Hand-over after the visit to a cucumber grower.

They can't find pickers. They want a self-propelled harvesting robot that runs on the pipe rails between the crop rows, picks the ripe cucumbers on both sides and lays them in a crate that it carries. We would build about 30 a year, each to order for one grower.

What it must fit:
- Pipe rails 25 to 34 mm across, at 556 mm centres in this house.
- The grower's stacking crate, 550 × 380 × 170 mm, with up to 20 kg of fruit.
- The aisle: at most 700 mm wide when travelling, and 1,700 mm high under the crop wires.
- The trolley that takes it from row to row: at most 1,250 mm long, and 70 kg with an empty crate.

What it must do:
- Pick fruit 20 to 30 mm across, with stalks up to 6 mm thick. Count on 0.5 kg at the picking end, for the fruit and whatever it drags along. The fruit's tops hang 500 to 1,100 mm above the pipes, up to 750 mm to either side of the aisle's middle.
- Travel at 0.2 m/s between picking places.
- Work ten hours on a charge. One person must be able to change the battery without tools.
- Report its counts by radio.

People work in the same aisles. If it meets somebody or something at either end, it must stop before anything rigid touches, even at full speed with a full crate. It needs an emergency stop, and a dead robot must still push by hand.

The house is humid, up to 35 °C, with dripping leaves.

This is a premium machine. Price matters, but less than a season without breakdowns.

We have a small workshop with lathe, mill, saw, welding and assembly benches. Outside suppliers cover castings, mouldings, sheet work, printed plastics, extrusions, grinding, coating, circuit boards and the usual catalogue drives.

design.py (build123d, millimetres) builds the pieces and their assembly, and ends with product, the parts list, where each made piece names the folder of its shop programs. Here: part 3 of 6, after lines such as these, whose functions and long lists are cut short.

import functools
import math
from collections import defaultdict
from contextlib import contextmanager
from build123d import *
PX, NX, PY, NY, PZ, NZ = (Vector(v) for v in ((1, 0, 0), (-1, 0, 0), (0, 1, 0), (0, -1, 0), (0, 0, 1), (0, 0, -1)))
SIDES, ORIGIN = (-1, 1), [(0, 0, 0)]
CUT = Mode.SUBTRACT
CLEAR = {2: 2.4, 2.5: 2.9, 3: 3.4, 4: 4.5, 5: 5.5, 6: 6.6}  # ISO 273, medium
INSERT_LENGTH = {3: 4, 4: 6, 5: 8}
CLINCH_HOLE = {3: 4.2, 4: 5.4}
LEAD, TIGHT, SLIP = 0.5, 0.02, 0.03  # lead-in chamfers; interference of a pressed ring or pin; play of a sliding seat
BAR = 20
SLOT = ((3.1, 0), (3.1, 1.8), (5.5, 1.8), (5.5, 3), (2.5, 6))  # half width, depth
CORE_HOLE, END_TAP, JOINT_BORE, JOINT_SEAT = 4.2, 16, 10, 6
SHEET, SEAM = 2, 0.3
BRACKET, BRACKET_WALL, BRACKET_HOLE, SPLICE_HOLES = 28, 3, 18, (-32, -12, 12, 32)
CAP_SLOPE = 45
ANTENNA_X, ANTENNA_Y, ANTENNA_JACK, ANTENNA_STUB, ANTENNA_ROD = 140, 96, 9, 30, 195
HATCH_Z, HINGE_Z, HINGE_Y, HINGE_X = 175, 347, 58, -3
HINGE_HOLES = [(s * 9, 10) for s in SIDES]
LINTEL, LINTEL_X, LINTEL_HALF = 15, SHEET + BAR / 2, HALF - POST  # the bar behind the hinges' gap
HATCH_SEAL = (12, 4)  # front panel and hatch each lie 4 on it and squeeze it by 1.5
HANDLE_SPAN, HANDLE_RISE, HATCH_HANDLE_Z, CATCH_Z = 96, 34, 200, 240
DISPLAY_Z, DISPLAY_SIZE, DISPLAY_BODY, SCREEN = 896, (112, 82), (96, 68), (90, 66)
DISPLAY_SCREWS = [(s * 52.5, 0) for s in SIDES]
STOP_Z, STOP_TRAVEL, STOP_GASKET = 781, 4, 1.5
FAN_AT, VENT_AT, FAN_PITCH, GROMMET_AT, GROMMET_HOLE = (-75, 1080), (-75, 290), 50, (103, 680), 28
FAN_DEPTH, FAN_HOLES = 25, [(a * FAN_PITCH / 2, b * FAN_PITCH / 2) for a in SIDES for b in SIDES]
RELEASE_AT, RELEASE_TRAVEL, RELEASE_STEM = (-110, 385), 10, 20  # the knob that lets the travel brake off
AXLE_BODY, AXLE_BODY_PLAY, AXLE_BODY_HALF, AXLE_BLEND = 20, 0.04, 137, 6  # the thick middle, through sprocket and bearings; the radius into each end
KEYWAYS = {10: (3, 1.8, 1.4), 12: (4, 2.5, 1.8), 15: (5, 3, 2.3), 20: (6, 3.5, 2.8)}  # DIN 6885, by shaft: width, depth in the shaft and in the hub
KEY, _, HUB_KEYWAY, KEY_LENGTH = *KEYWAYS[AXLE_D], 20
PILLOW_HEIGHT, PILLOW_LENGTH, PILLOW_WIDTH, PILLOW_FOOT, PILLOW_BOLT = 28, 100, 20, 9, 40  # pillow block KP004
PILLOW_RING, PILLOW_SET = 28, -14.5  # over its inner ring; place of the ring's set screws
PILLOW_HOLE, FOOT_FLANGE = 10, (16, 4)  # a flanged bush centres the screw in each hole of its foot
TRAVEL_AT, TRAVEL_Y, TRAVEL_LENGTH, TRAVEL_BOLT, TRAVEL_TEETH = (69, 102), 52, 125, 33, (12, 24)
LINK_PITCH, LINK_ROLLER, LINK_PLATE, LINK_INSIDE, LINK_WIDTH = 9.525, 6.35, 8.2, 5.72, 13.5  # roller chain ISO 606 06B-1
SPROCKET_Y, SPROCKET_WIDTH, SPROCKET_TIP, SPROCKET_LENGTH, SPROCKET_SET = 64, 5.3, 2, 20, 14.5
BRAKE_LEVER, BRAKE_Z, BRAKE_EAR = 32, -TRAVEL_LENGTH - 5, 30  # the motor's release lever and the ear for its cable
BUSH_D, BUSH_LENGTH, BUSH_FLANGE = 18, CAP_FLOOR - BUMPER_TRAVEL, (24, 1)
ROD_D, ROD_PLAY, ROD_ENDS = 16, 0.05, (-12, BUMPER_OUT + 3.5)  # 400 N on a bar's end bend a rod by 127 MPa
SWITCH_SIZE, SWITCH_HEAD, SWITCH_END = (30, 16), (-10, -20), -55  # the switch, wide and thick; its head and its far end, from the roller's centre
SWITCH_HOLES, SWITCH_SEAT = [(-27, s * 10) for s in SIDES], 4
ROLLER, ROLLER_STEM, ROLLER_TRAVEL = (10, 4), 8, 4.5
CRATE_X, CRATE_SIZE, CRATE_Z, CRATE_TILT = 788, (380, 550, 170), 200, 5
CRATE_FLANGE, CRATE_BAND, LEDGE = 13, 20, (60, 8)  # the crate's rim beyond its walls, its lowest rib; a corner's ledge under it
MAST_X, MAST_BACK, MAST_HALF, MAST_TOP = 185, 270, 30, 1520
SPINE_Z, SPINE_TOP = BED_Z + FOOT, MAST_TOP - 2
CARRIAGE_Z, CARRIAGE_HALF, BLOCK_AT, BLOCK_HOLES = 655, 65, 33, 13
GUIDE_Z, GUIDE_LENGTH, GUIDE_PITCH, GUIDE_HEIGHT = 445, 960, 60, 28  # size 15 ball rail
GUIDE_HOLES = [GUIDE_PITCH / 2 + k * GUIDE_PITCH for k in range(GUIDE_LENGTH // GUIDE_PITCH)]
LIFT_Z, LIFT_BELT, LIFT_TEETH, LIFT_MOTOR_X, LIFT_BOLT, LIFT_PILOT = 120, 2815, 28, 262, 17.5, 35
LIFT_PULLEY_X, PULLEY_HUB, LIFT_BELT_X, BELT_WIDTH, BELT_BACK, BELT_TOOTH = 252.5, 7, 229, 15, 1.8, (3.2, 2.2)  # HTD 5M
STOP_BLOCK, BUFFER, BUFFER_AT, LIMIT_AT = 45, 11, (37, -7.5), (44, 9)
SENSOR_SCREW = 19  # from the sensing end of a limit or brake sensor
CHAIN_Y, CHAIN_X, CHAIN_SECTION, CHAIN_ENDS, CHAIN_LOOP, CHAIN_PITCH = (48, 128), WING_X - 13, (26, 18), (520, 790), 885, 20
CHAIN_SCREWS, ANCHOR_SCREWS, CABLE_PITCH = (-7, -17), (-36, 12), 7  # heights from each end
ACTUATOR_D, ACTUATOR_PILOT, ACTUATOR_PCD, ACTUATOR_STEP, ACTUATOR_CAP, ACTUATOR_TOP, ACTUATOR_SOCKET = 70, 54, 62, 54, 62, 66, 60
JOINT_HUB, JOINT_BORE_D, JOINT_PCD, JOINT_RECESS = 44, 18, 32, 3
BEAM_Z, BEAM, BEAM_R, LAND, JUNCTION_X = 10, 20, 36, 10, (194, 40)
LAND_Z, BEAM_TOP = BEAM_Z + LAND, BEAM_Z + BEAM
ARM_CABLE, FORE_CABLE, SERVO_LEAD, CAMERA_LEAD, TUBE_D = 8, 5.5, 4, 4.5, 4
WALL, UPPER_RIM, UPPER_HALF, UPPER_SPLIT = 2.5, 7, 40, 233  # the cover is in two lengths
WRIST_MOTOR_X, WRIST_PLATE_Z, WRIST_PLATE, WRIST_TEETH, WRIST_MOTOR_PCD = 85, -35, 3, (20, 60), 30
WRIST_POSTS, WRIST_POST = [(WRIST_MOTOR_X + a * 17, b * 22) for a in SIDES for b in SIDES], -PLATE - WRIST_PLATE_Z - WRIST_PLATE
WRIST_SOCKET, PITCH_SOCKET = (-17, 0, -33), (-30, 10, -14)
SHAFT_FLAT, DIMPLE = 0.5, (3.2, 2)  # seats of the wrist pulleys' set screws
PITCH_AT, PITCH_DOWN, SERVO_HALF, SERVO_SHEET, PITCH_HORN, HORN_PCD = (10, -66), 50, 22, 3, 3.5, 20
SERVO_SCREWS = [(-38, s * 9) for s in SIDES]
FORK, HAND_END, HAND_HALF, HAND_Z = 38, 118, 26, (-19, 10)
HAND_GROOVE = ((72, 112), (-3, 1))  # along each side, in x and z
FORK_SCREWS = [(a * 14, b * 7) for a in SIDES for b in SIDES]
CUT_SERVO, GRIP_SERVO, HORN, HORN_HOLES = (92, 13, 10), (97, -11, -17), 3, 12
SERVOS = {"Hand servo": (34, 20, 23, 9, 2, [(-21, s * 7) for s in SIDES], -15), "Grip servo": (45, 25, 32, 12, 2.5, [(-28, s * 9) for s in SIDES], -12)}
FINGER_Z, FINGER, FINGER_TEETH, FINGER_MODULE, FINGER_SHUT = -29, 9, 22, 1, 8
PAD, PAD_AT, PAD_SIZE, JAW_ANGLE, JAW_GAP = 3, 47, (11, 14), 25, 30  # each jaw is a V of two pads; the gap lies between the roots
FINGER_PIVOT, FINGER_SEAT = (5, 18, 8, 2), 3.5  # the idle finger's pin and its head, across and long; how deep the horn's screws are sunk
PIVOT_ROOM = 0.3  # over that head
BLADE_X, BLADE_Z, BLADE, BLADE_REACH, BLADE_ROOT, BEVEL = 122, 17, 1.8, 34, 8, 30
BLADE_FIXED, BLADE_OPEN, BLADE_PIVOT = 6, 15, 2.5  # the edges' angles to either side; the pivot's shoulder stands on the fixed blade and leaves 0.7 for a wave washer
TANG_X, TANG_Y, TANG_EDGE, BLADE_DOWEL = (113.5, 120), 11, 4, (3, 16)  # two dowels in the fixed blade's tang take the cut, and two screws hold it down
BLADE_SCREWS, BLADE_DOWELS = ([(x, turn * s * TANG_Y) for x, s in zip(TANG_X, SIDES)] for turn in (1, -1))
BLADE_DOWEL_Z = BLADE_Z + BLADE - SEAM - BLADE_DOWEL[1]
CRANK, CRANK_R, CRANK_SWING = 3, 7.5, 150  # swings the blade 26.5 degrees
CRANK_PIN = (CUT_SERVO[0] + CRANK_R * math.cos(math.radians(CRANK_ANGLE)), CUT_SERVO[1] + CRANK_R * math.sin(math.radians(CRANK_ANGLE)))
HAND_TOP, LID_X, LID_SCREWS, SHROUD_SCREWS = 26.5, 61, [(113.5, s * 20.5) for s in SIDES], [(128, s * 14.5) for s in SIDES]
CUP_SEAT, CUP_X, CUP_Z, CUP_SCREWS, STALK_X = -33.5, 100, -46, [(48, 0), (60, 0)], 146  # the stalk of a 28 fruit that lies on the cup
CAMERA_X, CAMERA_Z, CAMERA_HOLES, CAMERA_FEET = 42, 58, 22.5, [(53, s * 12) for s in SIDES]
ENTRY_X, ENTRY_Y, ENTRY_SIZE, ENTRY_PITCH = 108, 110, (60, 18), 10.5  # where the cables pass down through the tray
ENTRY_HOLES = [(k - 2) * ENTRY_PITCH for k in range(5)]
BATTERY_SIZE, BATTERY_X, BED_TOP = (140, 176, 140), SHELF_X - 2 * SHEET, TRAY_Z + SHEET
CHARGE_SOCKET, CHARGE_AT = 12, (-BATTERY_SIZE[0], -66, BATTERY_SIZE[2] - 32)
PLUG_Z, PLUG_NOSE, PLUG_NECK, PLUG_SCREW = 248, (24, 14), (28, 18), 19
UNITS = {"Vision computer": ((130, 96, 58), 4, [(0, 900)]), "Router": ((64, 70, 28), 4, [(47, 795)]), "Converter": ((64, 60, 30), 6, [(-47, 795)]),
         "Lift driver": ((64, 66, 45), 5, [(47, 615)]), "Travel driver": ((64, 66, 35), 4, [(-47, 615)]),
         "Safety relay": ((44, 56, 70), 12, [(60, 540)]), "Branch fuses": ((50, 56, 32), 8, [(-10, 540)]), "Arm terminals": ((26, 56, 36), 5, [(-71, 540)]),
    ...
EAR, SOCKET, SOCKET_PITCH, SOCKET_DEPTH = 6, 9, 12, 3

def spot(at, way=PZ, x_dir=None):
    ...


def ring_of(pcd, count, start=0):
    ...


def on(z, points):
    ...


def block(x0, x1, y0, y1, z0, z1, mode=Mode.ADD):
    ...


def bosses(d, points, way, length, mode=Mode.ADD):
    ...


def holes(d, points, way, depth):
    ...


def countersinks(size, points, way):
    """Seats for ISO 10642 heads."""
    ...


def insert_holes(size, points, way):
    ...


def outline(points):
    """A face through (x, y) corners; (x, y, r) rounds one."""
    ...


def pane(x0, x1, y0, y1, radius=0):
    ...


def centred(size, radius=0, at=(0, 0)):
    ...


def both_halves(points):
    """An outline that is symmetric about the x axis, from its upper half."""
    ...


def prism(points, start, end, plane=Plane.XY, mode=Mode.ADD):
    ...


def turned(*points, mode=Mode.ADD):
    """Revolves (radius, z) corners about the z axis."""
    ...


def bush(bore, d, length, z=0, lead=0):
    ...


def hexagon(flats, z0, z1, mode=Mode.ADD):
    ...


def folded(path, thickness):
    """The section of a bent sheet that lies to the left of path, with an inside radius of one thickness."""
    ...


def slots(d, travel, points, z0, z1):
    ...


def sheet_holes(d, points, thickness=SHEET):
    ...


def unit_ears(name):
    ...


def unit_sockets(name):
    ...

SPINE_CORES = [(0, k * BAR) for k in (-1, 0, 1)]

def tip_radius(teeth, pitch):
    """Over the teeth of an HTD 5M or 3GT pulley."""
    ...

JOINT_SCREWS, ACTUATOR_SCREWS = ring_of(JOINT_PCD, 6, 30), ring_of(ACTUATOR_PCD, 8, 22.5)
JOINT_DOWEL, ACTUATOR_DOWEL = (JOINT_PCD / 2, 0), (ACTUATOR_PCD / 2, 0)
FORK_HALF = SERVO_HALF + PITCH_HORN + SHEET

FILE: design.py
def make_hand_fork():
    with BuildPart() as fork:
        prism(folded([(0, -FORK_HALF), (FORK, -FORK_HALF), (FORK, FORK_HALF), (0, FORK_HALF)], SHEET), -14, 14)
        for s in SIDES:
            bosses(28, [(0, s * FORK_HALF, 0)], PY * -s, SHEET)
        holes(CLEAR[2.5], [(x, -FORK_HALF, z) for x, z in ring_of(HORN_PCD, 4, 45)], PY, 2 * FORK_HALF)
        holes(8, [(0, -FORK_HALF, 0)], PY, 2 * FORK_HALF)
        holes(CLEAR[3], [(FORK, y, z) for y, z in FORK_SCREWS], NX, SHEET)
    return fork.part


IDLE_FINGER = (GRIP_SERVO[0], -GRIP_SERVO[1])
PIVOT_SEAT = (*IDLE_FINGER, CUT_SERVO[2] - SERVOS["Hand servo"][2] - FINGER_PIVOT[3] - PIVOT_ROOM)  # the cutter's servo shuts the pin's head in


def servo_screws(name, at):
    return [(at[0] + x, at[1] + y, HAND_Z[0]) for x, y in SERVOS[name][5]]


def make_hand_body():
    (low, high), (x, y) = HAND_Z, IDLE_FINGER
    with BuildPart() as body:
        prism(pane(FORK, HAND_END, -HAND_HALF, HAND_HALF, 2), low, high)
        prism(both_halves([(HAND_END - 1, 19), (134, 19, 2)]), -6, high)
        holes(36, [(STALK_X, 0, -6)], PZ, high + 6)  # room for the fruit's shoulder
        prism(both_halves([(105, TANG_Y + TANG_EDGE), (BLADE_X + 0.5, TANG_Y + TANG_EDGE), (BLADE_X + 5, 7, 2)]), high, BLADE_Z)  # seat of the fixed blade
        slots(8, 6, [(BLADE_X + 3, 0)], high, BLADE_Z)  # room for the pivot's nut
        prism(pane(FORK + 4, 65, -7, 7, 2), CUP_SEAT, low)
        prism(pane(x - 22, x - 13, y - 8, HAND_HALF, 2), CUP_SEAT + SEAM, low)  # this cheek carries the other end of the idle finger's pin
        prism([(x - 22, y - 8, 2), (x + 8, y - 8, 6), (x + 8, y + 7, 6), (x - 13, HAND_HALF), (x - 22, HAND_HALF, 2)], CUP_SEAT + SEAM, FINGER_Z - SEAM)
        for name, at, floor in (("Hand servo", CUT_SERVO, CUT_SERVO[2] - SERVOS["Hand servo"][2]), ("Grip servo", GRIP_SERVO, GRIP_SERVO[2])):  # servo pockets
            (x, y, _), (long, wide, _, nose, size, *_) = at, SERVOS[name]
            block(x + nose - long - 0.15, x + nose + 0.15, y - wide / 2 - 0.15, y + wide / 2 + 0.15, floor, BLADE_Z, CUT)
            holes(CLEAR[size], servo_screws(name, at), PZ, floor - low)
        holes(17, [(*GRIP_SERVO[:2], low)], PZ, 3)
        block(46, 65, -HAND_HALF, HAND_HALF, -12, 2, CUT)  # cable room
        block(60, 70, 4, 22, -9, 0, CUT)
        for s in SIDES:
            block(*HAND_GROOVE[0], s * (HAND_HALF - 0.8), s * HAND_HALF, *HAND_GROOVE[1], CUT)
        insert_holes(3, [(FORK, y, z) for y, z in FORK_SCREWS], PX)
        insert_holes(3, on(high, LID_SCREWS + SHROUD_SCREWS + CAMERA_FEET) + on(BLADE_Z, BLADE_SCREWS), NZ)
        insert_holes(3, on(CUP_SEAT, CUP_SCREWS), PZ)
        holes(BLADE_DOWEL[0] - 1.5 * TIGHT, on(BLADE_Z, BLADE_DOWELS), NZ, BLADE_Z - BLADE_DOWEL_Z + 1)
        holes(FINGER_PIVOT[0] + TIGHT, [PIVOT_SEAT], NZ, PIVOT_SEAT[2] - CUP_SEAT)
        holes(FINGER_PIVOT[2] + 0.5, [PIVOT_SEAT], PZ, 2 * FINGER_PIVOT[3])
    return body.part


def gear_sector(middle, gap):
    """Involute teeth over a third of the circle about the angle middle, which has a gap or a tooth on it."""
    pitch = FINGER_TEETH * FINGER_MODULE / 2
    base, root, tip = pitch * math.cos(math.radians(20)), pitch - 1.25 * FINGER_MODULE, pitch + FINGER_MODULE

    def involute(r):
        angle = math.acos(min(base / r, 1))
        return math.tan(angle) - angle

    flank = [(r, (math.pi * FINGER_MODULE / 4 - 0.06) / pitch + involute(pitch) - involute(r)) for r in (root - 0.3, base, pitch, (pitch + tip) / 2, tip)]
    tooth = outline(both_halves([(r * math.cos(a), r * math.sin(a)) for r, a in flank]))
    with BuildSketch() as sector:
        Circle(root)
        add([Rot(0, 0, middle + (k + 0.5 * gap) * 360 / FINGER_TEETH) * tooth for k in range(-3, 3 if gap else 4)])
    return sector.sketch


JAW_ROOT = JAW_GAP / 2 - IDLE_FINGER[1] + PAD / math.cos(math.radians(JAW_ANGLE))  # from a finger's pivot out to where the seats of its pads meet
JAW_SEAT = PAD_SIZE[0] + 2


def jaw_point(side, end, along, behind=0):
    """On the seat of a finger's front or rear pad, so far from the root of the V."""
    angle = math.radians(JAW_ANGLE)
    return (PAD_AT + end * (along * math.cos(angle) + behind * math.sin(angle)), side * (JAW_ROOT - along * math.sin(angle) + behind * math.cos(angle)))


def finger(side):
    """side: where it lies from the hand's middle; the one on the servo has side -1."""
    vee = [jaw_point(side, 1, JAW_SEAT), jaw_point(side, 1, 0), jaw_point(side, -1, JAW_SEAT)]
    back = [(PAD_AT, side * (JAW_ROOT + 5)), jaw_point(side, 1, JAW_SEAT, 3.5)]
    with BuildPart() as part:
        extrude(gear_sector(-90 * side, side > 0), FINGER)
        prism([(0, 0), (0, side * 8), (30, side * 9), *back, *vee, (16, 0)], 0, FINGER)
        prism([*back, *vee, jaw_point(side, -1, JAW_SEAT, 3.5)], (FINGER - PAD_SIZE[1]) / 2, (FINGER + PAD_SIZE[1]) / 2)
        if side > 0:
            bosses(10, [(0, 0, FINGER)], PZ, HAND_Z[0] - FINGER_Z - FINGER - SEAM)
            holes(FINGER_PIVOT[0] + 0.1, ORIGIN, PZ, FINGER + 1)
        else:
            holes(CLEAR[2.5], on(0, ring_of(HORN_HOLES, 4)), PZ, FINGER)
            holes(4.9, on(0, ring_of(HORN_HOLES, 4)), PZ, FINGER_SEAT)
    return part.part


def make_drive_finger():
    return finger(-1)


def make_idle_finger():
    return finger(1)


def make_finger_pad():
    with BuildPart() as pad:
        prism(centred(PAD_SIZE, 2), 0, PAD)
    return pad.part


BLADE_HOLE, TANG_HOLE = 4.1, 3.1  # for the pivot's shoulder; for its thread and the dowels
BLADE_SLOT = (24.8, 32)  # the crank's pin runs between these distances from the pivot
BLADE_EDGE = [(BLADE_ROOT, 0), (BLADE_REACH + 2, 0)]
TAIL_ANGLE = math.degrees(math.atan2(CRANK_PIN[1], CRANK_PIN[0] - BLADE_X)) - BLADE_OPEN
FIXED_BLADE_AT = Pos(BLADE_X, 0, BLADE_Z + BLADE) * Rot(0, 0, -BLADE_FIXED) * Rot(180, 0, 0)  # it lies face down


def on_tang(points):
    """Corners given in the hand, as they lie on the fixed blade."""
    return [(*tuple((FIXED_BLADE_AT.inverse() * Pos(x, y)).position)[:2], *radius) for x, y, *radius in points]


def blade_blank(moving):
    """The edge runs along x from the pivot, and the steel lies on its +y side."""
    with BuildPart() as blade:
        with BuildSketch():
            Circle(6)
            add(outline([(0, 0), (BLADE_REACH, 0), (BLADE_REACH, 3.5, 0.5), (18, 7.5, 20), (0, 6)]))
            if moving:
                with Locations(Rot(0, 0, TAIL_ANGLE) * Pos(BLADE_SLOT[1] / 2, 0)):
                    SlotCenterToCenter(BLADE_SLOT[1], 8)
                with Locations(Rot(0, 0, TAIL_ANGLE) * Pos(sum(BLADE_SLOT) / 2, 0)):
                    SlotCenterToCenter(BLADE_SLOT[1] - BLADE_SLOT[0], 3.2, mode=CUT)
            else:
                add(outline(on_tang(pane(TANG_X[0] - TANG_EDGE, TANG_X[1] + TANG_EDGE, -TANG_Y - TANG_EDGE, TANG_Y + TANG_EDGE, TANG_EDGE))))
        extrude(amount=BLADE)
        if moving:
            sheet_holes(BLADE_HOLE, [(0, 0)], BLADE)
        else:
            sheet_holes(TANG_HOLE, [(0, 0), *on_tang(BLADE_DOWELS)], BLADE)
            sheet_holes(CLEAR[3], on_tang(BLADE_SCREWS), BLADE)
    return blade.part


def blade(moving):
    with BuildPart() as part:
        add(blade_blank(moving))
        prism([(0, 0), (BLADE / math.tan(math.radians(BEVEL)), BLADE), (0, BLADE)], BLADE_EDGE[0][0], BLADE_EDGE[1][0], Plane.YZ, CUT)
    return part.part


def make_moving_blade():
    return blade(True)


def make_fixed_blade():
    return blade(False)


def make_cut_crank():
    with BuildPart() as crank:
        bosses(21, [(0, 0, 0)], PZ, CRANK)
        sheet_holes(CLEAR[2], ring_of(HORN_HOLES, 2, 90), CRANK)
        sheet_holes(3 - TIGHT, [(CRANK_R, 0)], CRANK)
    return crank.part


def lid_posts(points):
    bosses(8.5, on(HAND_Z[1], points), PZ, HAND_TOP - HAND_Z[1] - 1)
    holes(CLEAR[3], on(HAND_Z[1], points), PZ, HAND_TOP)


def make_hand_lid():
    with BuildPart() as lid:
        prism(pane(LID_X, HAND_END, -HAND_HALF, HAND_HALF, 2), HAND_Z[1], HAND_TOP)
        fillet(lid.faces().sort_by(Axis.Z)[-1].edges(), 1.5)
        block(LID_X + 2, HAND_END, 2 - HAND_HALF, HAND_HALF - 2, HAND_Z[1], HAND_TOP - WALL, CUT)
        lid_posts(LID_SCREWS)
    return lid.part


def make_blade_shroud():
    plan = both_halves([(HAND_END + SEAM, 19), (146, 19, 8), (168, 10, 1.5), (158, 5), (135, 3.5, 3)])
    with BuildPart() as shroud:  # its notch leads the stalk onto the fixed edge, which stands proud of it, and its tips turn the main stem aside
        prism(plan, BLADE_Z + 2 * BLADE + 1, HAND_TOP)
        block(HAND_END, BLADE_X + 8, -17, 17, BLADE_Z, HAND_TOP - WALL, CUT)  # room for the pivot's head
        for s in SIDES:
            prism([(HAND_END + 4, s * 19), (144, s * 19), (144, s * 17), (HAND_END + 4, s * 17)], HAND_Z[1], HAND_TOP - 1)
        lid_posts(SHROUD_SCREWS)
    return shroud.part


def make_cup_bracket():
    with BuildPart() as bracket:
        prism(folded([(CUP_X, CUP_Z - 9), (CUP_X, CUP_SEAT), (FORK + 4, CUP_SEAT)], SHEET), -9, 9, Plane.XZ)
        holes(CLEAR[3], on(CUP_SEAT, CUP_SCREWS), NZ, SHEET)
        holes(CLEAR[5], [(CUP_X, 0, CUP_Z)], NX, SHEET)
    return bracket.part


def make_camera_bracket():
    back = CAMERA_X - SHEET
    with BuildPart() as bracket:
        prism(folded([(back, CAMERA_Z + 8), (back, HAND_Z[1]), (LID_X - 1, HAND_Z[1])], SHEET), -28, 28, Plane.XZ)
        holes(CLEAR[3], on(HAND_Z[1], CAMERA_FEET), PZ, SHEET)
        holes(CLEAR[3], [(back, s * CAMERA_HOLES, CAMERA_Z) for s in SIDES], PX, SHEET)
    return bracket.part


CAMERA_SIZE, CAMERA_END, CAMERA_PORT = (90, 25, 25), 54, 16
CAMERA_HALF, CAMERA_TOP, CAMERA_NOTCH = 15, 19, (10, 16, 28, 34)  # the housing's underside and top; the corners of the faceted notch across the top
USB_SHELL, USB_GRIP = (8.3, 2.5, 6.5), (12.3, 6.5, 15)  # USB type C plug


def make_camera_housing():
    """z looks where the camera looks; the cable leaves at +x."""
    wide, high, deep = CAMERA_SIZE
    with BuildPart() as housing:
        prism([(-wide / 2 - 3, -CAMERA_HALF, 6), (CAMERA_END - 14, -CAMERA_HALF), (CAMERA_END, -11, 2), (CAMERA_END, 11, 2), (CAMERA_END - 9, CAMERA_TOP), (-wide / 2 - 3, CAMERA_TOP, 6)], 0, deep + 4)
        chamfer(housing.faces().sort_by(Axis.Z)[0].edges(), 1)
        prism(list(zip(CAMERA_NOTCH, (CAMERA_TOP, CAMERA_HALF, CAMERA_HALF, CAMERA_TOP))), 0, deep + 4, mode=CUT)
        prism(centred((wide + 0.6, high + 0.6), 5), SHEET, deep + 4, mode=CUT)
        holes(CLEAR[3], [(s * CAMERA_HOLES, 0, 0) for s in SIDES], PZ, SHEET)
        holes(CAMERA_PORT, [(CAMERA_END, 0, deep / 2 + SHEET)], NX, CAMERA_END - wide / 2)
    return housing.part


# ---------------------------------------------------------------- standard parts
HEX_KEY = {2: 1.5, 2.5: 2, 3: 2.5, 4: 3, 5: 4, 6: 5}


def make_cap_screw(d, length):
    head = {2: 3.8, 2.5: 4.5, 3: 5.5, 4: 7, 5: 8.5, 6: 10}[d] / 2
    with BuildPart() as screw:
        turned((0, -length), (d / 2, -length), (d / 2, 0), (head, 0), (head, d), (0, d))
        hexagon(HEX_KEY[d], d / 2, d, CUT)
    return screw.part


def make_button_screw(d, length):
    head, high = {2.5: (4.7, 1.4), 3: (5.7, 1.65), 4: (7.6, 2.2), 5: (9.5, 2.75)}[d]
    with BuildPart() as screw:
        turned((0, -length), (d / 2, -length), (d / 2, 0), (head / 2, 0), (head / 2, 0.15 * high), (0.36 * head, 0.75 * high, high), (0.2 * head, high), (0, high))
        hexagon(0.6 * d, 0.3 * high, high, CUT)
    return screw.part


def make_countersunk_screw(d, length):
    with BuildPart() as screw:
        turned((0, -length), (d / 2, -length), (d / 2, -0.62 * d), (1.12 * d, 0), (0, 0))
        hexagon(0.6 * d, -0.45 * d, 0, CUT)
    return screw.part


def make_set_screw(d, length):
    with BuildPart() as screw:
        turned((0, -length), (0.38 * d, -length), (d / 2, 0.12 * d - length), (d / 2, 0), (0, 0))
        hexagon(d / 2, -0.4 * d, 0, CUT)
    return screw.part


def make_shoulder_screw(d, length, size, threaded, head, high):
    with BuildPart() as screw:
        turned((0, -length - threaded), (size / 2, -length - threaded), (size / 2, -length), (d / 2 - 0.01, -length), (d / 2 - 0.01, 0), (head / 2, 0), (head / 2, high), (0, high))
        hexagon(d / 2, high / 3, high, CUT)
    return screw.part


def make_clevis_pin(d, length, head, high):
    with BuildPart() as pin:
        turned((0, -length), (d / 2 - LEAD, -length), (d / 2, LEAD - length), (d / 2, 0), (head / 2, 0), (head / 2, high), (0, high))
    return pin.part


def make_nut(d, flats, high):
    with BuildPart() as nut:
        hexagon(flats, 0, high)
        holes(d, [(0, 0, 0)], PZ, high)
    return nut.part


def make_lock_nut(d, flats, high):
    with BuildPart() as nut:
        add(make_nut(d, flats, high))
        turned((d / 2, high), (0.75 * d, high), (0.64 * d, high + 0.3 * d), (d / 2, high + 0.3 * d))
    return nut.part


def make_ring(bore, d, length, z=0):
    with BuildPart() as ring:
        bush(bore, d, length, z)
    return ring.part


def make_clinch_nut(d):
    body, high = {3: (6.3, 1.5), 4: (7.9, 2)}[d]
    with BuildPart() as nut:
        bush(d, body, high)
        bush(d, CLINCH_HOLE[d], 0.9, -0.9)
    return nut.part


def make_dowel(d, length):
    with BuildPart() as pin:
        turned((0, 0), (d / 2 - 0.3, 0), (d / 2, 0.3), (d / 2, length - 0.3), (d / 2 - 0.3, length), (0, length))
    return pin.part


def make_slot_nut(d):
    """The origin lies in the profile's face."""
    lip = SLOT[1][1]
    with BuildPart() as nut:
        prism([(-2.9, -0.3), (2.9, -0.3), (2.9, -lip), (4.5, -lip), (4.5, -3.6), (3.3, -4.8), (-3.3, -4.8), (-4.5, -3.6), (-4.5, -lip), (-2.9, -lip)], -4.5, 7, Plane.YZ)
        with Locations(spot((5.3, 0, -4.8), NZ)):  # the sprung ball bears on the slot's floor and keeps the nut where it is set
            Cone(1.5, 0.5, SLOT[-1][1] - 4.8, align=(Align.CENTER, Align.CENTER, Align.MIN))
        holes(d, [(0, 0, 0)], NZ, 5)
    return nut.part


def make_corner_bracket():
    with BuildPart() as bracket:
        prism([(0, 0), (BRACKET, 0), (BRACKET, BRACKET_WALL), (BRACKET_WALL, BRACKET), (0, BRACKET)], -9, 9, Plane.XZ)
        block(BRACKET_WALL, BRACKET, -6.5, 6.5, BRACKET_WALL, BRACKET, CUT)
        holes(CLEAR[5], [(BRACKET_HOLE, 0, 0)], PZ, BRACKET_WALL)
        holes(CLEAR[5], [(0, 0, BRACKET_HOLE)], PX, BRACKET_WALL)
    return bracket.part


def make_spine_cap():
    with BuildPart() as cap:
        prism(centred((BAR, 3 * BAR), 1), 0, MAST_TOP - SPINE_TOP)
        bosses(CORE_HOLE + 0.09, on(0, SPINE_CORES), NZ, 7)
    return cap.part


def make_key(shaft):
    wide, depth, _ = KEYWAYS[shaft]
    with BuildPart() as key:
        with BuildSketch(Plane.YZ.offset(shaft / 2 - depth)):
            SlotOverall(KEY_LENGTH, wide, rotation=90)
        extrude(amount=wide)
    return key.part


# ---------------------------------------------------------------- bought fittings
def make_handle():
    foot = HANDLE_SPAN / 2
    with BuildPart() as handle:
        with BuildLine(Plane.XZ) as path:
            FilletPolyline((-foot, 3), (-foot, 10), (16 - foot, HANDLE_RISE), (foot - 16, HANDLE_RISE), (foot, 10), (foot, 3), radius=10)
        with BuildSketch(Plane((-foot, 0, 3))):
            Circle(6)
        sweep(path=path.line)
        feet = [(s * foot, 0) for s in SIDES]
        bosses(13, on(0, feet), PZ, 4)
        holes(CLEAR[4], on(0, feet), PZ, 4)
        holes(7.6, on(4, feet), PZ, HANDLE_RISE)
    return handle.part


def hinge_leaf(knuckles, pin):
    """The hinge's axis is x; the leaf lies toward +y on the face z = HINGE_X."""
    with BuildPart() as leaf:
        prism(pane(-15, 15, 3.2, 15, 2), HINGE_X, HINGE_X + 2)
        for x0, x1 in knuckles:
            bosses(6, [(x0, 0, 0)], PX, x1 - x0)
            block(x0, x1, 0, 4, HINGE_X, HINGE_X + 2)
        bosses(3 if pin else 3.1, [(-15, 0, 0)], PX, 30, Mode.ADD if pin else CUT)
        holes(CLEAR[3], on(HINGE_X, HINGE_HOLES), PZ, 2)
    return leaf.part


def make_fixed_leaf():
    return hinge_leaf([(-15, -6.1), (6.1, 15)], True)


def make_hatch_leaf():
    return hinge_leaf([(-6, 6)], False)


def make_hatch_seal():
    with BuildPart() as seal:
        prism(centred((2 * LINTEL_HALF, HATCH_SEAL[0])), 0, HATCH_SEAL[1])
    return seal.part


def make_magnet_catch():
    with BuildPart() as catch:
        block(-10, 10, -24, 24, 0, 2)
        block(-10, 10, -10, 10, 2, 10)
        sheet_holes(CLEAR[4], [(0, s * 17) for s in SIDES])
    return catch.part


def make_display():
    with BuildPart() as display:
        prism(centred(DISPLAY_SIZE, 4), 0, 6)
        prism(centred(DISPLAY_BODY), -32, 0)
        prism(centred(SCREEN), 5, 6, mode=CUT)
        holes(3, on(0, DISPLAY_SCREWS), PZ, 4.8)
    return display.part


def make_screen():
    with BuildPart() as screen:
        prism(centred(SCREEN), 5, 5.8)
    return screen.part


def make_rocker():
    with BuildPart() as rocker:
        block(-10.5, 10.5, -7.5, 7.5, 0, 2)
        block(-9.5, 9.5, -6.35, 6.35, -11, 0)
        block(-3.9, 3.9, -2.4, 2.4, -17, -11)
        prism([(-8.3, 2), (8.3, 2), (8.3, 5), (0, 3), (-8.3, 3)], -5, 5, Plane.XZ)
    return rocker.part


def panel_unit(d, crown):
    """A 12 mm panel-mount body under a head d across."""
    with BuildPart() as unit:
        turned((0, -26), (5, -26), (5, -14), (6, -14), (6, 0), (d / 2, 0), (d / 2, 1.5), (d / 2 - 1.5, 2.5), (d / 2 - 2.5, 2.5), (d / 2 - 2.5, crown, 1), (0, crown))
    return unit.part


def make_selector():
    with BuildPart() as selector:
        add(panel_unit(17, 5))
        with Locations(Pos(0, 0, 8) * Rot(0, 0, 40)):
            Box(3.5, 13, 8)
    return selector.part


def make_stop_switch():
    with BuildPart() as switch:
        turned((0, -44), (10, -44), (10, -16), (11, -16), (11, 0), (15, 0), (15, 13), (14, 14), (7.05, 14), (7.05, 2), (0, 2))
    return switch.part


def make_stop_mushroom():
    under = 14 + STOP_TRAVEL
    with BuildPart() as mushroom:
        turned((0, 2 + STOP_TRAVEL), (7, 2 + STOP_TRAVEL), (7, under), (14, under), (19, under + 3), (19, under + 11, 3), (10, under + 13, 20), (0, under + 13))
    return mushroom.part


def make_release_bush():
    with BuildPart() as body:
        turned((3.05, -26), (5, -26), (5, -14), (6, -14), (6, 0), (8.5, 0), (8.5, 3), (7, 5), (3.05, 5))
    return body.part


def make_release_knob():
    with BuildPart() as knob:
        turned((0, -RELEASE_STEM), (3, -RELEASE_STEM), (3, 5), (5, 5), (5, 14), (11, 16), (11, 22, 3), (0, 22))
    return knob.part


def make_antenna_jack():
    with BuildPart() as jack:
        bosses(6.35, [(0, 0, -10)], PZ, 10 + ANTENNA_JACK)
        hexagon(8, 0, 2.5)
    return jack.part


def make_antenna():
    """z is square to the cap, and the rod is swivelled upright."""
    lean = Vector(-math.sin(math.radians(CAP_SLOPE)), 0, math.cos(math.radians(CAP_SLOPE)))
    with BuildPart() as antenna:
        turned((0, ANTENNA_JACK), (3.175, ANTENNA_JACK), (3.175, 4.5), (5, 4.5), (6, 6), (6, ANTENNA_STUB), (0, ANTENNA_STUB))
        with Locations((0, 0, ANTENNA_STUB)):
            Sphere(6.6)
        add(spot((0, 0, ANTENNA_STUB), lean) * revolve(Plane.XZ * outline([(0, 0), (6, 0), (4, ANTENNA_ROD, 3), (0, ANTENNA_ROD)]), Axis.Z, mode=Mode.PRIVATE))
    return antenna.part


def make_fan():
    with BuildPart() as fan:
        prism(centred((60, 60), 4), -FAN_DEPTH, 0)
        holes(56, [(0, 0, 0)], NZ, FAN_DEPTH)
        bosses(26, [(0, 0, -3)], NZ, 22)
        with PolarLocations(20, 7):
            with Locations(Pos(0, 0, -14) * Rot(40, 0, 0)):
                Box(17, 14, 1)
        holes(CLEAR[4], on(0, FAN_HOLES), NZ, FAN_DEPTH)
    return fan.part


def make_fan_filter():
    with BuildPart() as guard:
        prism(centred((62, 62), 4), 0, 4)
        for k in range(-3, 4):
            block(-20, 20, 6.5 * k - 2, 6.5 * k + 2, 0, 4, CUT)
        sheet_holes(CLEAR[4], FAN_HOLES, 4)
    return guard.part


def make_grommet(wall, leads):
    """leads: x, y and diameter of each."""
    r = GROMMET_HOLE / 2
    with BuildPart() as grommet:
        turned((0, -2), (r + 2, -2), (r + 2, 0), (r, 0), (r, wall), (r + 2, wall), (r + 2, wall + 2), (0, wall + 2))
        for x, y, d in leads:
            holes(d + 0.1, [(x, y, -2)], PZ, wall + 4)
    return grommet.part


def make_cable_entry():
    long, wide = ENTRY_SIZE
    with BuildPart() as entry:
        prism(centred(ENTRY_SIZE, 5), 0, SHEET)
        for z in (-2, SHEET):
            prism(centred((long + 4, wide + 4), 7), z, z + 2)
        holes(8.2, [(x, 0, -2) for x in ENTRY_HOLES], PZ, SHEET + 4)
    return entry.part


def plug_outline(play, z=0):
    """One corner is rounded more widely as a key."""
    corners = centred([size + play for size in PLUG_NOSE], 1, (0, z))
    return [*corners[:3], (*corners[3][:2], 5)]

def make_battery():
    deep, wide, high = BATTERY_SIZE
    with BuildPart() as battery:
        prism(pane(-deep, 0, -wide / 2, wide / 2, 6), 0, high)
        block(-deep, 14 - deep, -45, 45, high - 45, high - 20, CUT)  # finger grip
        holes(CHARGE_SOCKET, [CHARGE_AT], PX, 10)
        prism(plug_outline(0.6, PLUG_Z - BED_TOP), -9, 0, Plane.YZ, CUT)
    return battery.part


def make_socket_cap():
    r = CHARGE_SOCKET / 2
    with BuildPart() as cap:
        turned((0, -6), (r - 0.5, -6), (r + 0.3, -5), (r + 0.3, 0), (r + 3, 0), (r + 3, 2), (0, 2))
    return cap.part


PLUG_TAPS = [(2 * SHEET, s * PLUG_SCREW, 0) for s in SIDES]


def make_battery_plug():
    """The battery's back stops at x = 0."""
    with BuildPart() as plug:
        prism(plug_outline(0), -8, 0, Plane.YZ)
        chamfer(plug.faces().sort_by(Axis.X)[0].edges(), 0.9)
        prism(centred(PLUG_NECK, 2), 0, 20, Plane.YZ)
        prism(centred((2 * PLUG_SCREW + 10, 20), 3), 2 * SHEET, 2 * SHEET + 4, Plane.YZ)
        holes(3, PLUG_TAPS, PX, 4)
    return plug.part


def make_unit(name):
    """A cased unit on two ears, with keyed sockets in its front."""
    wide, high, deep = UNITS[name][0]
    with BuildPart() as unit:
        prism(centred((wide, high), 2), 0, deep)
        prism(centred((12, high + 4 * EAR - 2) if wide <= 20 else (wide + 4 * EAR - 2, 14), 2), 0, SHEET)
        sheet_holes(CLEAR[4], unit_ears(name))
        for at in unit_sockets(name):
            corners = centred((SOCKET, SOCKET), 0, at)
            prism([*corners[:3], (*corners[3][:2], 3)], deep - SOCKET_DEPTH, deep, mode=CUT)
        if name in ("Vision computer", "Converter", "Lift driver", "Travel driver"):  # cooling fins
            with Locations((0, 9, deep - 4)):
                with GridLocations(8, 1, int(wide / 8) - 1, 1):
                    Box(4.5, high - 18, 8, mode=CUT)
    return unit.part


def make_sensor():
    with BuildPart() as sensor:
        block(-14, 0, -4, 4, 0, 8)
        block(-24, -14, -4, 4, 0, 3)
        sheet_holes(3.2, [(-SENSOR_SCREW, 0)], 3)
    return sensor.part


def make_safety_switch():
    """Its roller's centre is the origin, and x points at the cam."""
    (wide, thick), (nose, neck) = SWITCH_SIZE, SWITCH_HEAD
    with BuildPart() as switch:
        block(SWITCH_END, neck, -wide / 2, wide / 2, -thick / 2, thick / 2)
        block(neck, nose, -thick / 2, thick / 2, -thick / 2, thick / 2)
        holes(ROLLER_STEM + 0.1, ORIGIN, NX, ROLLER_TRAVEL - neck)
        holes(4.3, on(-thick / 2, SWITCH_HOLES), PZ, thick)
        holes(8, on(-thick / 2, SWITCH_HOLES), PZ, SWITCH_SEAT)
    return switch.part


def make_switch_roller():
    """Roller and plunger are drawn as one."""
    d, wide = ROLLER
    with BuildPart() as roller:
        bosses(ROLLER_STEM, ORIGIN, NX, -SWITCH_HEAD[1])
        bosses(d, [(0, -wide / 2, 0)], PY, wide)
    return roller.part


def make_crate():
    long, wide, high = CRATE_SIZE
    wall_x, wall_y = long / 2 - CRATE_FLANGE, wide / 2 - CRATE_FLANGE
    with BuildPart() as crate:
        prism(centred((2 * wall_x, 2 * wall_y), 9), 0, high)
        prism(centred((long, wide), 20), high - 4, high)
        prism(centred((long, wide), 20), high - 26, high - 23)
        prism(centred((long - 2, wide - 2), 14), CRATE_BAND, CRATE_BAND + 3)
        for s in SIDES:
            block(-60, 60, s * wall_y, s * wide / 2, CRATE_BAND, CRATE_BAND + 3, CUT)
            for x in (-62, 62, -84, 84):
                block(x - 1.5, x + 1.5, s * (wall_y - 1), s * (wide / 2 - 1), CRATE_BAND, high - (4 if abs(x) < 70 else 24))
            block(-1.5, 1.5, s * (wall_y - 1), s * (wide / 2 - 1), high - 24, high - 3)
            for y, low in ((185, CRATE_BAND), (-185, CRATE_BAND), (62, high - 24), (-62, high - 24)):
                block(s * (wall_x - 1), s * (long / 2 - 1), y - 1.5, y + 1.5, low, high - 3)
            for t in SIDES:
                with Locations(Pos(s * (wall_x + 1), t * (wall_y + 1), high / 2 + 9) * Rot(0, 0, 45 * s * t)):
                    Box(14, 3, high - 24)
        prism(centred((2 * wall_x - 5, 2 * wall_y - 5), 6.5), 3, high, mode=CUT)
    return crate.part


# ---------------------------------------------------------------- bought drive parts
def make_pulley(teeth, pitch, bore, hub_d, hub, set_size, keyed=False, nose=0):
    r, width = tip_radius(teeth, pitch), {5: BELT_WIDTH, 3: 6}[pitch] + 1
    with BuildPart() as pulley:
        with BuildSketch(Plane.XY.offset(hub + 1)):
            Circle(r)
            with PolarLocations(r - 0.1 * pitch, teeth):
                Circle(0.3 * pitch, mode=CUT)
        extrude(amount=width)
        bosses(2 * r + 0.9 * pitch, [(0, 0, hub), (0, 0, hub + width + 1)], PZ, 1)
        if hub:
            bosses(hub_d, [(0, 0, 0)], PZ, hub)
            holes(set_size, [(0, 0, hub / 2)], PY, hub_d)
        if nose:
            bosses(19.5, [(0, 0, hub + width + 2)], PZ, nose)
        holes(bore, [(0, 0, 0)], PZ, 40)
        if keyed:
            key, _, depth = KEYWAYS[bore]
            block(0, bore / 2 + depth, -key / 2, key / 2, 0, 40, CUT)
    return pulley.part


def loop_round(a, b, span):
    """The face inside a band round two wheels of radius a and b, the first at the origin and the second at x = span."""
    nx = (a - b) / span
    ny = math.sqrt(1 - nx * nx)
    with BuildSketch() as loop:
        with BuildLine():
            ThreePointArc((a * nx, a * ny), (-a, 0), (a * nx, -a * ny))
            ThreePointArc((span + b * nx, b * ny), (span + b, 0), (span + b * nx, -b * ny))
            for s in SIDES:
                Line((a * nx, s * a * ny), (span + b * nx, s * b * ny))
        make_face()
    return loop.sketch


def make_belt(teeth, pitch, span):
    """Its teeth are left off."""
    back, width = {5: (BELT_BACK, BELT_WIDTH), 3: (1.2, 6)}[pitch]
    with BuildPart() as belt:
        for more, mode in ((back, Mode.ADD), (0, CUT)):
            extrude(loop_round(*[tip_radius(count, pitch) + more for count in teeth], span), width, dir=PZ, mode=mode)
    return belt.part


def chain_radius(teeth):
    return LINK_PITCH / math.sin(math.pi / teeth) / 2


def make_sprocket(teeth, bore, hub_d):
    r, seat, (key, _, depth) = chain_radius(teeth), LINK_ROLLER / 2 + 0.05, KEYWAYS[bore]
    with BuildPart() as wheel:
        with BuildSketch():
            Circle(r + SPROCKET_TIP)
            with PolarLocations(r, teeth):
                Circle(seat, mode=CUT)
                add(outline(both_halves([(-1, seat - 0.2), (SPROCKET_TIP + 1, seat + 1.3)])), mode=CUT)
        extrude(amount=SPROCKET_WIDTH)
        bosses(hub_d, ORIGIN, PZ, SPROCKET_LENGTH)
        holes(bore, ORIGIN, PZ, SPROCKET_LENGTH)
        block(0, bore / 2 + depth, -key / 2, key / 2, 0, SPROCKET_LENGTH, CUT)
        holes(4, [(0, 0, SPROCKET_SET)], PY, hub_d)
    return wheel.part


def make_travel_chain(span):
    """One band with the chain's outline, whose side plates reach down beside the teeth; links and rollers are left off."""
    with BuildPart() as chain:
        for more, width, mode in ((LINK_PLATE / 2, LINK_WIDTH, Mode.ADD), (-LINK_PLATE / 2, LINK_WIDTH, CUT), (SPROCKET_TIP, LINK_INSIDE, CUT)):
            extrude(loop_round(*[chain_radius(count) + more for count in TRAVEL_TEETH], span), width / 2, both=True, mode=mode)
    return chain.part


def make_pillow_block():
    """The axle runs along z, and the foot lies toward -y."""
    half, foot, bore = PILLOW_WIDTH / 2, PILLOW_FOOT - PILLOW_HEIGHT, PILLOW_RING / 2 + 0.1
    with BuildPart() as housing:
        block(-PILLOW_LENGTH / 2, PILLOW_LENGTH / 2, -PILLOW_HEIGHT, foot, -half, half)
        prism([(-29, foot), (29, foot), (26, 0), (-26, 0)], -half, half)
        bosses(54, [(0, 0, -half)], PZ, PILLOW_WIDTH)
        holes(2 * bore, [(0, 0, -half)], PZ, PILLOW_WIDTH)
        holes(2 * bore + 4, [(0, 0, -3.1)], PZ, 6.2)
        holes(PILLOW_HOLE, [(s * PILLOW_BOLT, foot, 0) for s in SIDES], NY, PILLOW_FOOT)
    return housing.part


PILLOW_TAPS = [(way * (PILLOW_RING / 2) + PZ * PILLOW_SET, way) for way in (PX, PY)]


def make_pillow_ring():
    with BuildPart() as ring:
        bush(AXLE_BODY, PILLOW_RING, 24.5, -18.5, LEAD)
        bush(PILLOW_RING - 1, PILLOW_RING + 4, 6, -3)
        for at, way in PILLOW_TAPS:
            holes(4, [at], -way, PILLOW_RING / 2)
    return ring.part


TRAVEL_BOLTS = [(a * TRAVEL_BOLT, b * TRAVEL_BOLT) for a in SIDES for b in SIDES]
LIFT_BOLTS = [(a * LIFT_BOLT, b * LIFT_BOLT) for a in SIDES for b in SIDES]


def make_gearmotor(head, head_length, motor, length, pilot, shaft, size, bolts):
    with BuildPart() as case:
        prism(centred((head, head), 4), -head_length, 0)
        prism(centred((motor, motor), 6), -length, -head_length)
        block(-10, 10, motor / 2, motor / 2 + 8, 6 - length, 30 - length)  # socket
        bosses(pilot - SLIP, ORIGIN, PZ, 3)
        holes(shaft + 0.1, [(0, 0, 3)], NZ, 18.1)
        holes(size, on(0, bolts), NZ, 12)
    return case.part


def make_travel_motor():
    with BuildPart() as case:
        add(make_gearmotor(80, 45, 60, TRAVEL_LENGTH, 34, 12, 5, TRAVEL_BOLTS))
        holes(8.1, [(0, 0, -TRAVEL_LENGTH)], PZ, 8.1)
        block(-BRAKE_EAR, 3 - BRAKE_EAR, -BRAKE_LEVER - 6, -18, BRAKE_Z - 6, -TRAVEL_LENGTH)  # takes the end of the release cable's sheath
        holes(4.2, [(-BRAKE_EAR, -BRAKE_LEVER, BRAKE_Z)], PX, 3)
    return case.part


def make_brake_lever():
    with BuildPart() as lever:
        bosses(8, [(0, 0, BRAKE_Z)], PZ, 8 - TRAVEL_LENGTH - BRAKE_Z)
        prism([(-7, 7, 6), (-3, -BRAKE_LEVER - 6, 2), (3, -BRAKE_LEVER - 6, 2), (7, 7, 6)], BRAKE_Z - 2, BRAKE_Z + 2)
    return lever.part


def make_output_shaft(d, length):
    """Sold with its key; the smallest has a flat."""
    with BuildPart() as shaft:
        turned((0, -15), (d / 2, -15), (d / 2, length - LEAD), (d / 2 - LEAD, length), (0, length))
        if d in KEYWAYS:
            key, depth, _ = KEYWAYS[d]
            with BuildSketch(Plane.YZ.offset(d / 2 - depth)):
                with Locations((0, length - 2 - KEY_LENGTH / 2)):
                    SlotOverall(KEY_LENGTH, key, rotation=90)
            extrude(amount=key)
        else:
            block(-d, d, d / 2 - SHAFT_FLAT, d, 4, length, CUT)
    return shaft.part


GUIDE_SECTION = [(0, 7.5), (5, 7.5), (7, 5.5), (9, 5.5), (11, 7.5), (15, 7.5)]


def make_guide_rail():
    with BuildPart() as rail:
        prism(both_halves(GUIDE_SECTION), 0, GUIDE_LENGTH)
        holes(CLEAR[4], [(0, 0, z) for z in GUIDE_HOLES], PX, 15)
        holes(7.5, [(9.7, 0, z) for z in GUIDE_HOLES], PX, 6)
    return rail.part


BLOCK_TAPS = [(GUIDE_HEIGHT, a * BLOCK_HOLES, b * BLOCK_HOLES) for a in SIDES for b in SIDES]


def make_guide_block():
    with BuildPart() as runner:
        block(4.3, GUIDE_HEIGHT, -17, 17, -30.7, 30.7)
        prism(both_halves([(x + (0.05 if x > 14 else 0), y + 0.05) for x, y in GUIDE_SECTION]), -31, 31, mode=CUT)
        holes(4, BLOCK_TAPS, NX, 7)
    return runner.part


def make_bumper_bush():
    with BuildPart() as bearing:
        bush(ROD_D, BUSH_D, BUSH_LENGTH, lead=0.3)
        bush(ROD_D + 1, *BUSH_FLANGE, BUSH_LENGTH - BUSH_FLANGE[1])
    return bearing.part


def make_buffer():
    with BuildPart() as buffer:
        turned((0, -8), (2, -8), (2, 0), (6, 0), (6, BUFFER - 2), (4.5, BUFFER), (0, BUFFER))
    return buffer.part


def make_carrier_end():
    """End bracket and first link of the drag chain, which runs on along z."""
    wide, thick = CHAIN_SECTION
    with BuildPart() as end:
        prism(centred(CHAIN_SECTION, 1), 0, CHAIN_PITCH)
        prism(centred((wide - 6, thick - 5)), 0, CHAIN_PITCH, mode=CUT)
        block(wide / 2, wide / 2 - 3, -thick / 2, thick / 2, -23, 0)
        screws = [(wide / 2 - 3, 0, z) for z in CHAIN_SCREWS]
        holes(CLEAR[3], screws, PX, 3)
        countersinks(3, screws, PX)
    return end.part


def keyed_socket(at, way, size=(SOCKET, 7), x_dir=None):
    """at: the middle of its floor; way: out of the case."""
    corners = centred(size)
    prism([*corners[:3], (*corners[3][:2], 2)], 0, 2 * SOCKET_DEPTH, Plane(at, x_dir=x_dir, z_dir=way), CUT)


ACTUATOR_PLUG = (ACTUATOR_CAP / 2 - SOCKET_DEPTH, 0, ACTUATOR_SOCKET)
OUTPUT_TOP, OUTPUT_TUBE = LAND_Z - 2, JOINT_BORE_D / 2 + 1.5


def make_actuator_case():
    r, cap, pilot, nose = ACTUATOR_D / 2, ACTUATOR_CAP / 2, (ACTUATOR_PILOT - SLIP) / 2, BEAM_Z - 2
    with BuildPart() as case:
        turned((JOINT_HUB / 2 + 0.1, nose), (pilot - LEAD, nose), (pilot, nose + LEAD), (pilot, LAND_Z), (r, LAND_Z), (r, ACTUATOR_STEP - 1), (r - 1, ACTUATOR_STEP), (cap, ACTUATOR_STEP),
               (cap, ACTUATOR_TOP - 1), (cap - 1, ACTUATOR_TOP), (OUTPUT_TUBE + 0.1, ACTUATOR_TOP), (OUTPUT_TUBE + 0.1, OUTPUT_TOP + 0.1), (JOINT_HUB / 2 + 0.1, OUTPUT_TOP + 0.1))
        holes(3, on(LAND_Z, ACTUATOR_SCREWS), PZ, 8)
        holes(3 + TIGHT, on(LAND_Z, [ACTUATOR_DOWEL]), PZ, 5)
        keyed_socket(ACTUATOR_PLUG, PX, x_dir=PY)
    return case.part


def make_actuator_output():
    bore, r, face = JOINT_BORE_D / 2, (JOINT_HUB - SLIP) / 2, -JOINT_RECESS
    with BuildPart() as output:
        turned((bore + LEAD, face), (r - LEAD, face), (r, face + LEAD), (r, OUTPUT_TOP), (OUTPUT_TUBE, OUTPUT_TOP), (OUTPUT_TUBE, ACTUATOR_TOP), (bore, ACTUATOR_TOP), (bore, face + LEAD))
        holes(4, on(face, JOINT_SCREWS), PZ, 9)
        holes(4 + TIGHT, on(face, [JOINT_DOWEL]), PZ, 7)
    return output.part


def make_wrist_actuator():
    with BuildPart() as case:
        turned((0, -48), (18.5, -48), (20, -46.5), (20, 0), (9, 0), (9, 2), (3.05, 2), (3.05, -15.1), (0, -15.1))
        holes(3, on(0, ring_of(WRIST_MOTOR_PCD, 4)), NZ, 7)
        keyed_socket(WRIST_SOCKET, NX, x_dir=PY)
    return case.part


def make_wrist_standoff():
    with BuildPart() as post:
        hexagon(5.5, -WRIST_POST, 0)
        bosses(3, ORIGIN, PZ, 6)
        holes(3, [(0, 0, -WRIST_POST)], PZ, 8)
    return post.part


def make_pitch_servo():
    with BuildPart() as case:
        prism(pane(-45, 14, -17, 17, 4), -SERVO_HALF, SERVO_HALF, Plane.XZ)
        holes(8.1, [(0, -SERVO_HALF, 0)], PY, 2 * SERVO_HALF)
        for s in SIDES:
            holes(2.5, [(x, s * SERVO_HALF, z) for x, z in SERVO_SCREWS], PY * -s, 5)
        keyed_socket(PITCH_SOCKET, NZ, x_dir=PX)
    return case.part


def make_pitch_horn():
    with BuildPart() as horn:
        bosses(8, [(0, -SERVO_HALF - 1, 0)], PY, 2 * SERVO_HALF + 2)
        for s in SIDES:
            bosses(26, [(0, s * (SERVO_HALF + PITCH_HORN), 0)], PY * -s, PITCH_HORN - 0.2)
            holes(2.5, [(x, s * (SERVO_HALF + PITCH_HORN), z) for x, z in ring_of(HORN_PCD, 4, 45)], PY * -s, PITCH_HORN)
    return horn.part


def servo_sockets(name):
    long, _, _, nose, _, _, z = SERVOS[name]
    return [(nose - long + SOCKET_DEPTH, s * 4.5, z) for s in SIDES]


def make_small_servo(name):
    long, wide, tall, nose, size, screws, _ = SERVOS[name]
    with BuildPart() as case:
        prism(pane(nose - long, nose, -wide / 2, wide / 2, 2), -tall, 0)
        holes(6.1, ORIGIN, NZ, 8.1)
        holes(size, on(0, screws), NZ, 5)
        holes(size, on(-tall, screws), PZ, 5)
        for at in servo_sockets(name):
            keyed_socket(at, NX, (6, 5), PY)
    return case.part


def make_small_horn(size):
    with BuildPart() as horn:
        turned((0, -8), (3, -8), (3, 0.2), (8, 0.2), (8, HORN), (0, HORN))
        holes(size, on(HORN, ring_of(HORN_HOLES, 4)), NZ, HORN)
    return horn.part


def make_cup_stem():
    with BuildPart() as stem:  # barb for a 4 x 2.5 tube
        turned((0.8, -16), (1.2, -16), (1.6, -13), (1.3, -13), (1.3, -8), (2.5, -8), (2.5, 0), (5, 0), (5, 4), (2.5, 4), (2.5, 8), (3.2, 8), (2.5, 10), (0.8, 10))
    return stem.part


def make_suction_cup():
    folds = [(5, 4), (5, 11), (10, 15), (7, 18.5), (10, 22), (7, 25.5), (10.5, 32)]
    with BuildPart() as cup:
        turned((2.5, 4), *folds, *[(r - 1.5, z) for r, z in folds[:1:-1]], (3.2, 11), (3.2, 8), (2.5, 8))
    return cup.part


def make_camera():
    wide, high, deep = CAMERA_SIZE
    with BuildPart() as camera:
        prism(centred((wide, high), 10), 0, deep)
        holes(9, [(x, 0, deep) for x in (-32, -14, 18, 32)], NZ, 1)
        holes(3, [(s * CAMERA_HOLES, 0, 0) for s in SIDES], PZ, 5)
        prism(centred([size - TIGHT for size in USB_SHELL[:2]], 1), -USB_SHELL[2], 0, Plane((wide / 2, 0, deep / 2), x_dir=PZ, z_dir=PX), CUT)
    return camera.part


def make_camera_plug():
    with BuildPart() as plug:
        prism(centred(USB_SHELL[:2], 1), -USB_SHELL[2], 0)
        prism(centred(USB_GRIP[:2], 3), 0, USB_GRIP[2])
    return plug.part


def make_camera_gland():
    r, plug = CAMERA_PORT / 2, CAMERA_SIZE[0] / 2 + USB_GRIP[2] - CAMERA_END
    with BuildPart() as gland:  # a boot that is stretched over the plug
        turned((0, -6), (r - 0.4, -6), (r + 0.4, -4), (r, -3.5), (r + 0.4, -2), (r, -1.5), (r, 0), (r + 2, 0), (r + 2, 6), (5, 11), (0, 11))
        prism(centred((USB_GRIP[0] - 0.6, USB_GRIP[1] - 1.2), 2.5), -6, plug, mode=CUT)
        holes(CAMERA_LEAD, [(0, 0, 11)], NZ, 11 - plug)
    return gland.part


# ---------------------------------------------------------------- parts list
PIECES, MAKERS = {}, {}
WHITE, GREY, BLACK, DARK, BLUE = "#f0efec paint", "#7d8187 paint", "#17181a paint", "#3c3e42 paint", "#1f8fe0 plastic"
PROFILE, SHEET_METAL, PLATE_METAL, STAINLESS = "aluminium 6063-T6", "aluminium 5052-H32", "aluminium 6061-T6", "stainless steel 304"


def made(material, finish, *names):
    for name in names:
        folder = name.lower().replace(" ", "_")
        PIECES[name] = {"folder": folder, "material": material, "finish": finish}
        MAKERS[name] = globals()["make_" + folder]


def bought(name, label, material, finish, grams, maker, *sizes, **more):
    PIECES[name] = {"bought": label, **{key: value for key, value in (("material", material), ("finish", finish), ("grams", grams)) if value}, **more}
    MAKERS[name] = functools.partial(maker, *sizes)
    return name


def standard(name, label, maker, *sizes, finish="stainless steel"):
    return bought(name, label, None, finish, None, maker, *sizes)


def threads(d, points, way, depth, male=False, pitch=None):
    pitch = pitch or {2: 0.4, 2.5: 0.45, 3: 0.5, 4: 0.7, 5: 0.8, 6: 1}[d]
    return [{"male": male, "d": d, "pitch": pitch, "from": list(p), "to": list(Vector(p) + way * depth)} for p in points]


made(PROFILE, "aluminium", "Bottom rail", "Top rail", "Cross member", "Upright", "Lower post", "Upper post", "Rear post", "Mast spine", "Cradle front rail", "Cradle rear rail", "Cradle bearer", "Bumper bar")
made(SHEET_METAL, WHITE, "Front panel", "Nose panel", "Tail panel", "Lower side", "Upper side", "Rear panel", "Deck", "Sloping deck", "Cap panel", "Control plate", "Near mast side", "Far mast side", "Mast back")
made(SHEET_METAL, BLACK, "Switch strip")
made(SHEET_METAL, "aluminium", "Battery tray", "Electronics plate", "Servo bracket", "Hand fork", "Camera bracket")
made("steel DC01", WHITE, "Hatch", "Floor plate")
made("mild steel S235", "zinc steel", "Travel bracket", "Splice")
made(PLATE_METAL, "aluminium", "Bearing riser", "Wheel hub", "Bumper plug", "Mast foot", "Mast tie", "Lift motor plate", "Idler block", "Stop block", "Carriage core", "Belt clamp",
     "Carriage cheek", "Shoulder bracket", "Upper beam", "Forearm beam", "Wrist motor plate", "Wrist shaft", "Wrist cap", "Cut crank", "Hatch lintel")
made(PLATE_METAL, BLACK, "Bumper mount")
made(STAINLESS, "stainless steel", "Axle", "Axle cap", "Carriage wing", "Clamp cover", "Battery keeper", "Cup bracket", "Bumper spring", "Bumper rod", "Slotted rod")
made("stainless steel 420", "stainless steel", "Moving blade", "Fixed blade")
made("PA12", WHITE, "Shoulder cover", "Elbow cover", "Forearm nose", "Forearm cover", "Keel", "Hand lid", "Blade shroud", "Camera housing", "Bumper cap")
made("PA12", "white plastic", "Hand body", "Deck wedge", "Cover post", "Battery guide", "Cable bridge", "Nose lid")
made("PA12", BLUE, "Drive finger", "Idle finger")
made("PA12", GREY, "Near trim", "Far trim", "Mast head")
made("PA12", "black plastic", "Drive wheel half", "Idler wheel half", "Mast boot", "Near crate corner", "Far crate corner", "Crate stop", "Cradle saddle", "Chain anchor", "Belly")
made("rubber EPDM", "black rubber", "Finger pad")
made("FR4", "green", "IO board")
made(PLATE_METAL, "aluminium", "Foot bush")
made(STAINLESS, "stainless steel", "Switch plate")
made("PA12", "black plastic", "Carriage lead clamp", "Arm lead clamp", "Lead clamp cap")

for size in (3, 4, 5):
    bought(f"Slot nut M{size}", f"T-slot nut M{size} with spring ball, slot 6", "stainless steel 304", "stainless steel", 2, make_slot_nut, size, threads=threads(size, [(0, 0, -0.3)], NZ, 4.5))
for size, length in INSERT_LENGTH.items():
    standard(f"Insert M{size}", f"INSERT M{size}x{length}", make_ring, size, size + 1, length, -length, finish="brass")
for size in CLINCH_HOLE:
    standard(f"Clinch nut M{size}", f"CLINCH M{size}", make_clinch_nut, size)
for size, flats, high in ((2.5, 5, 2), (4, 7, 3.2), (5, 8, 4.7)):
    standard(f"Nut M{size}", f"ISO4032 M{size}", make_nut, size, flats, high)
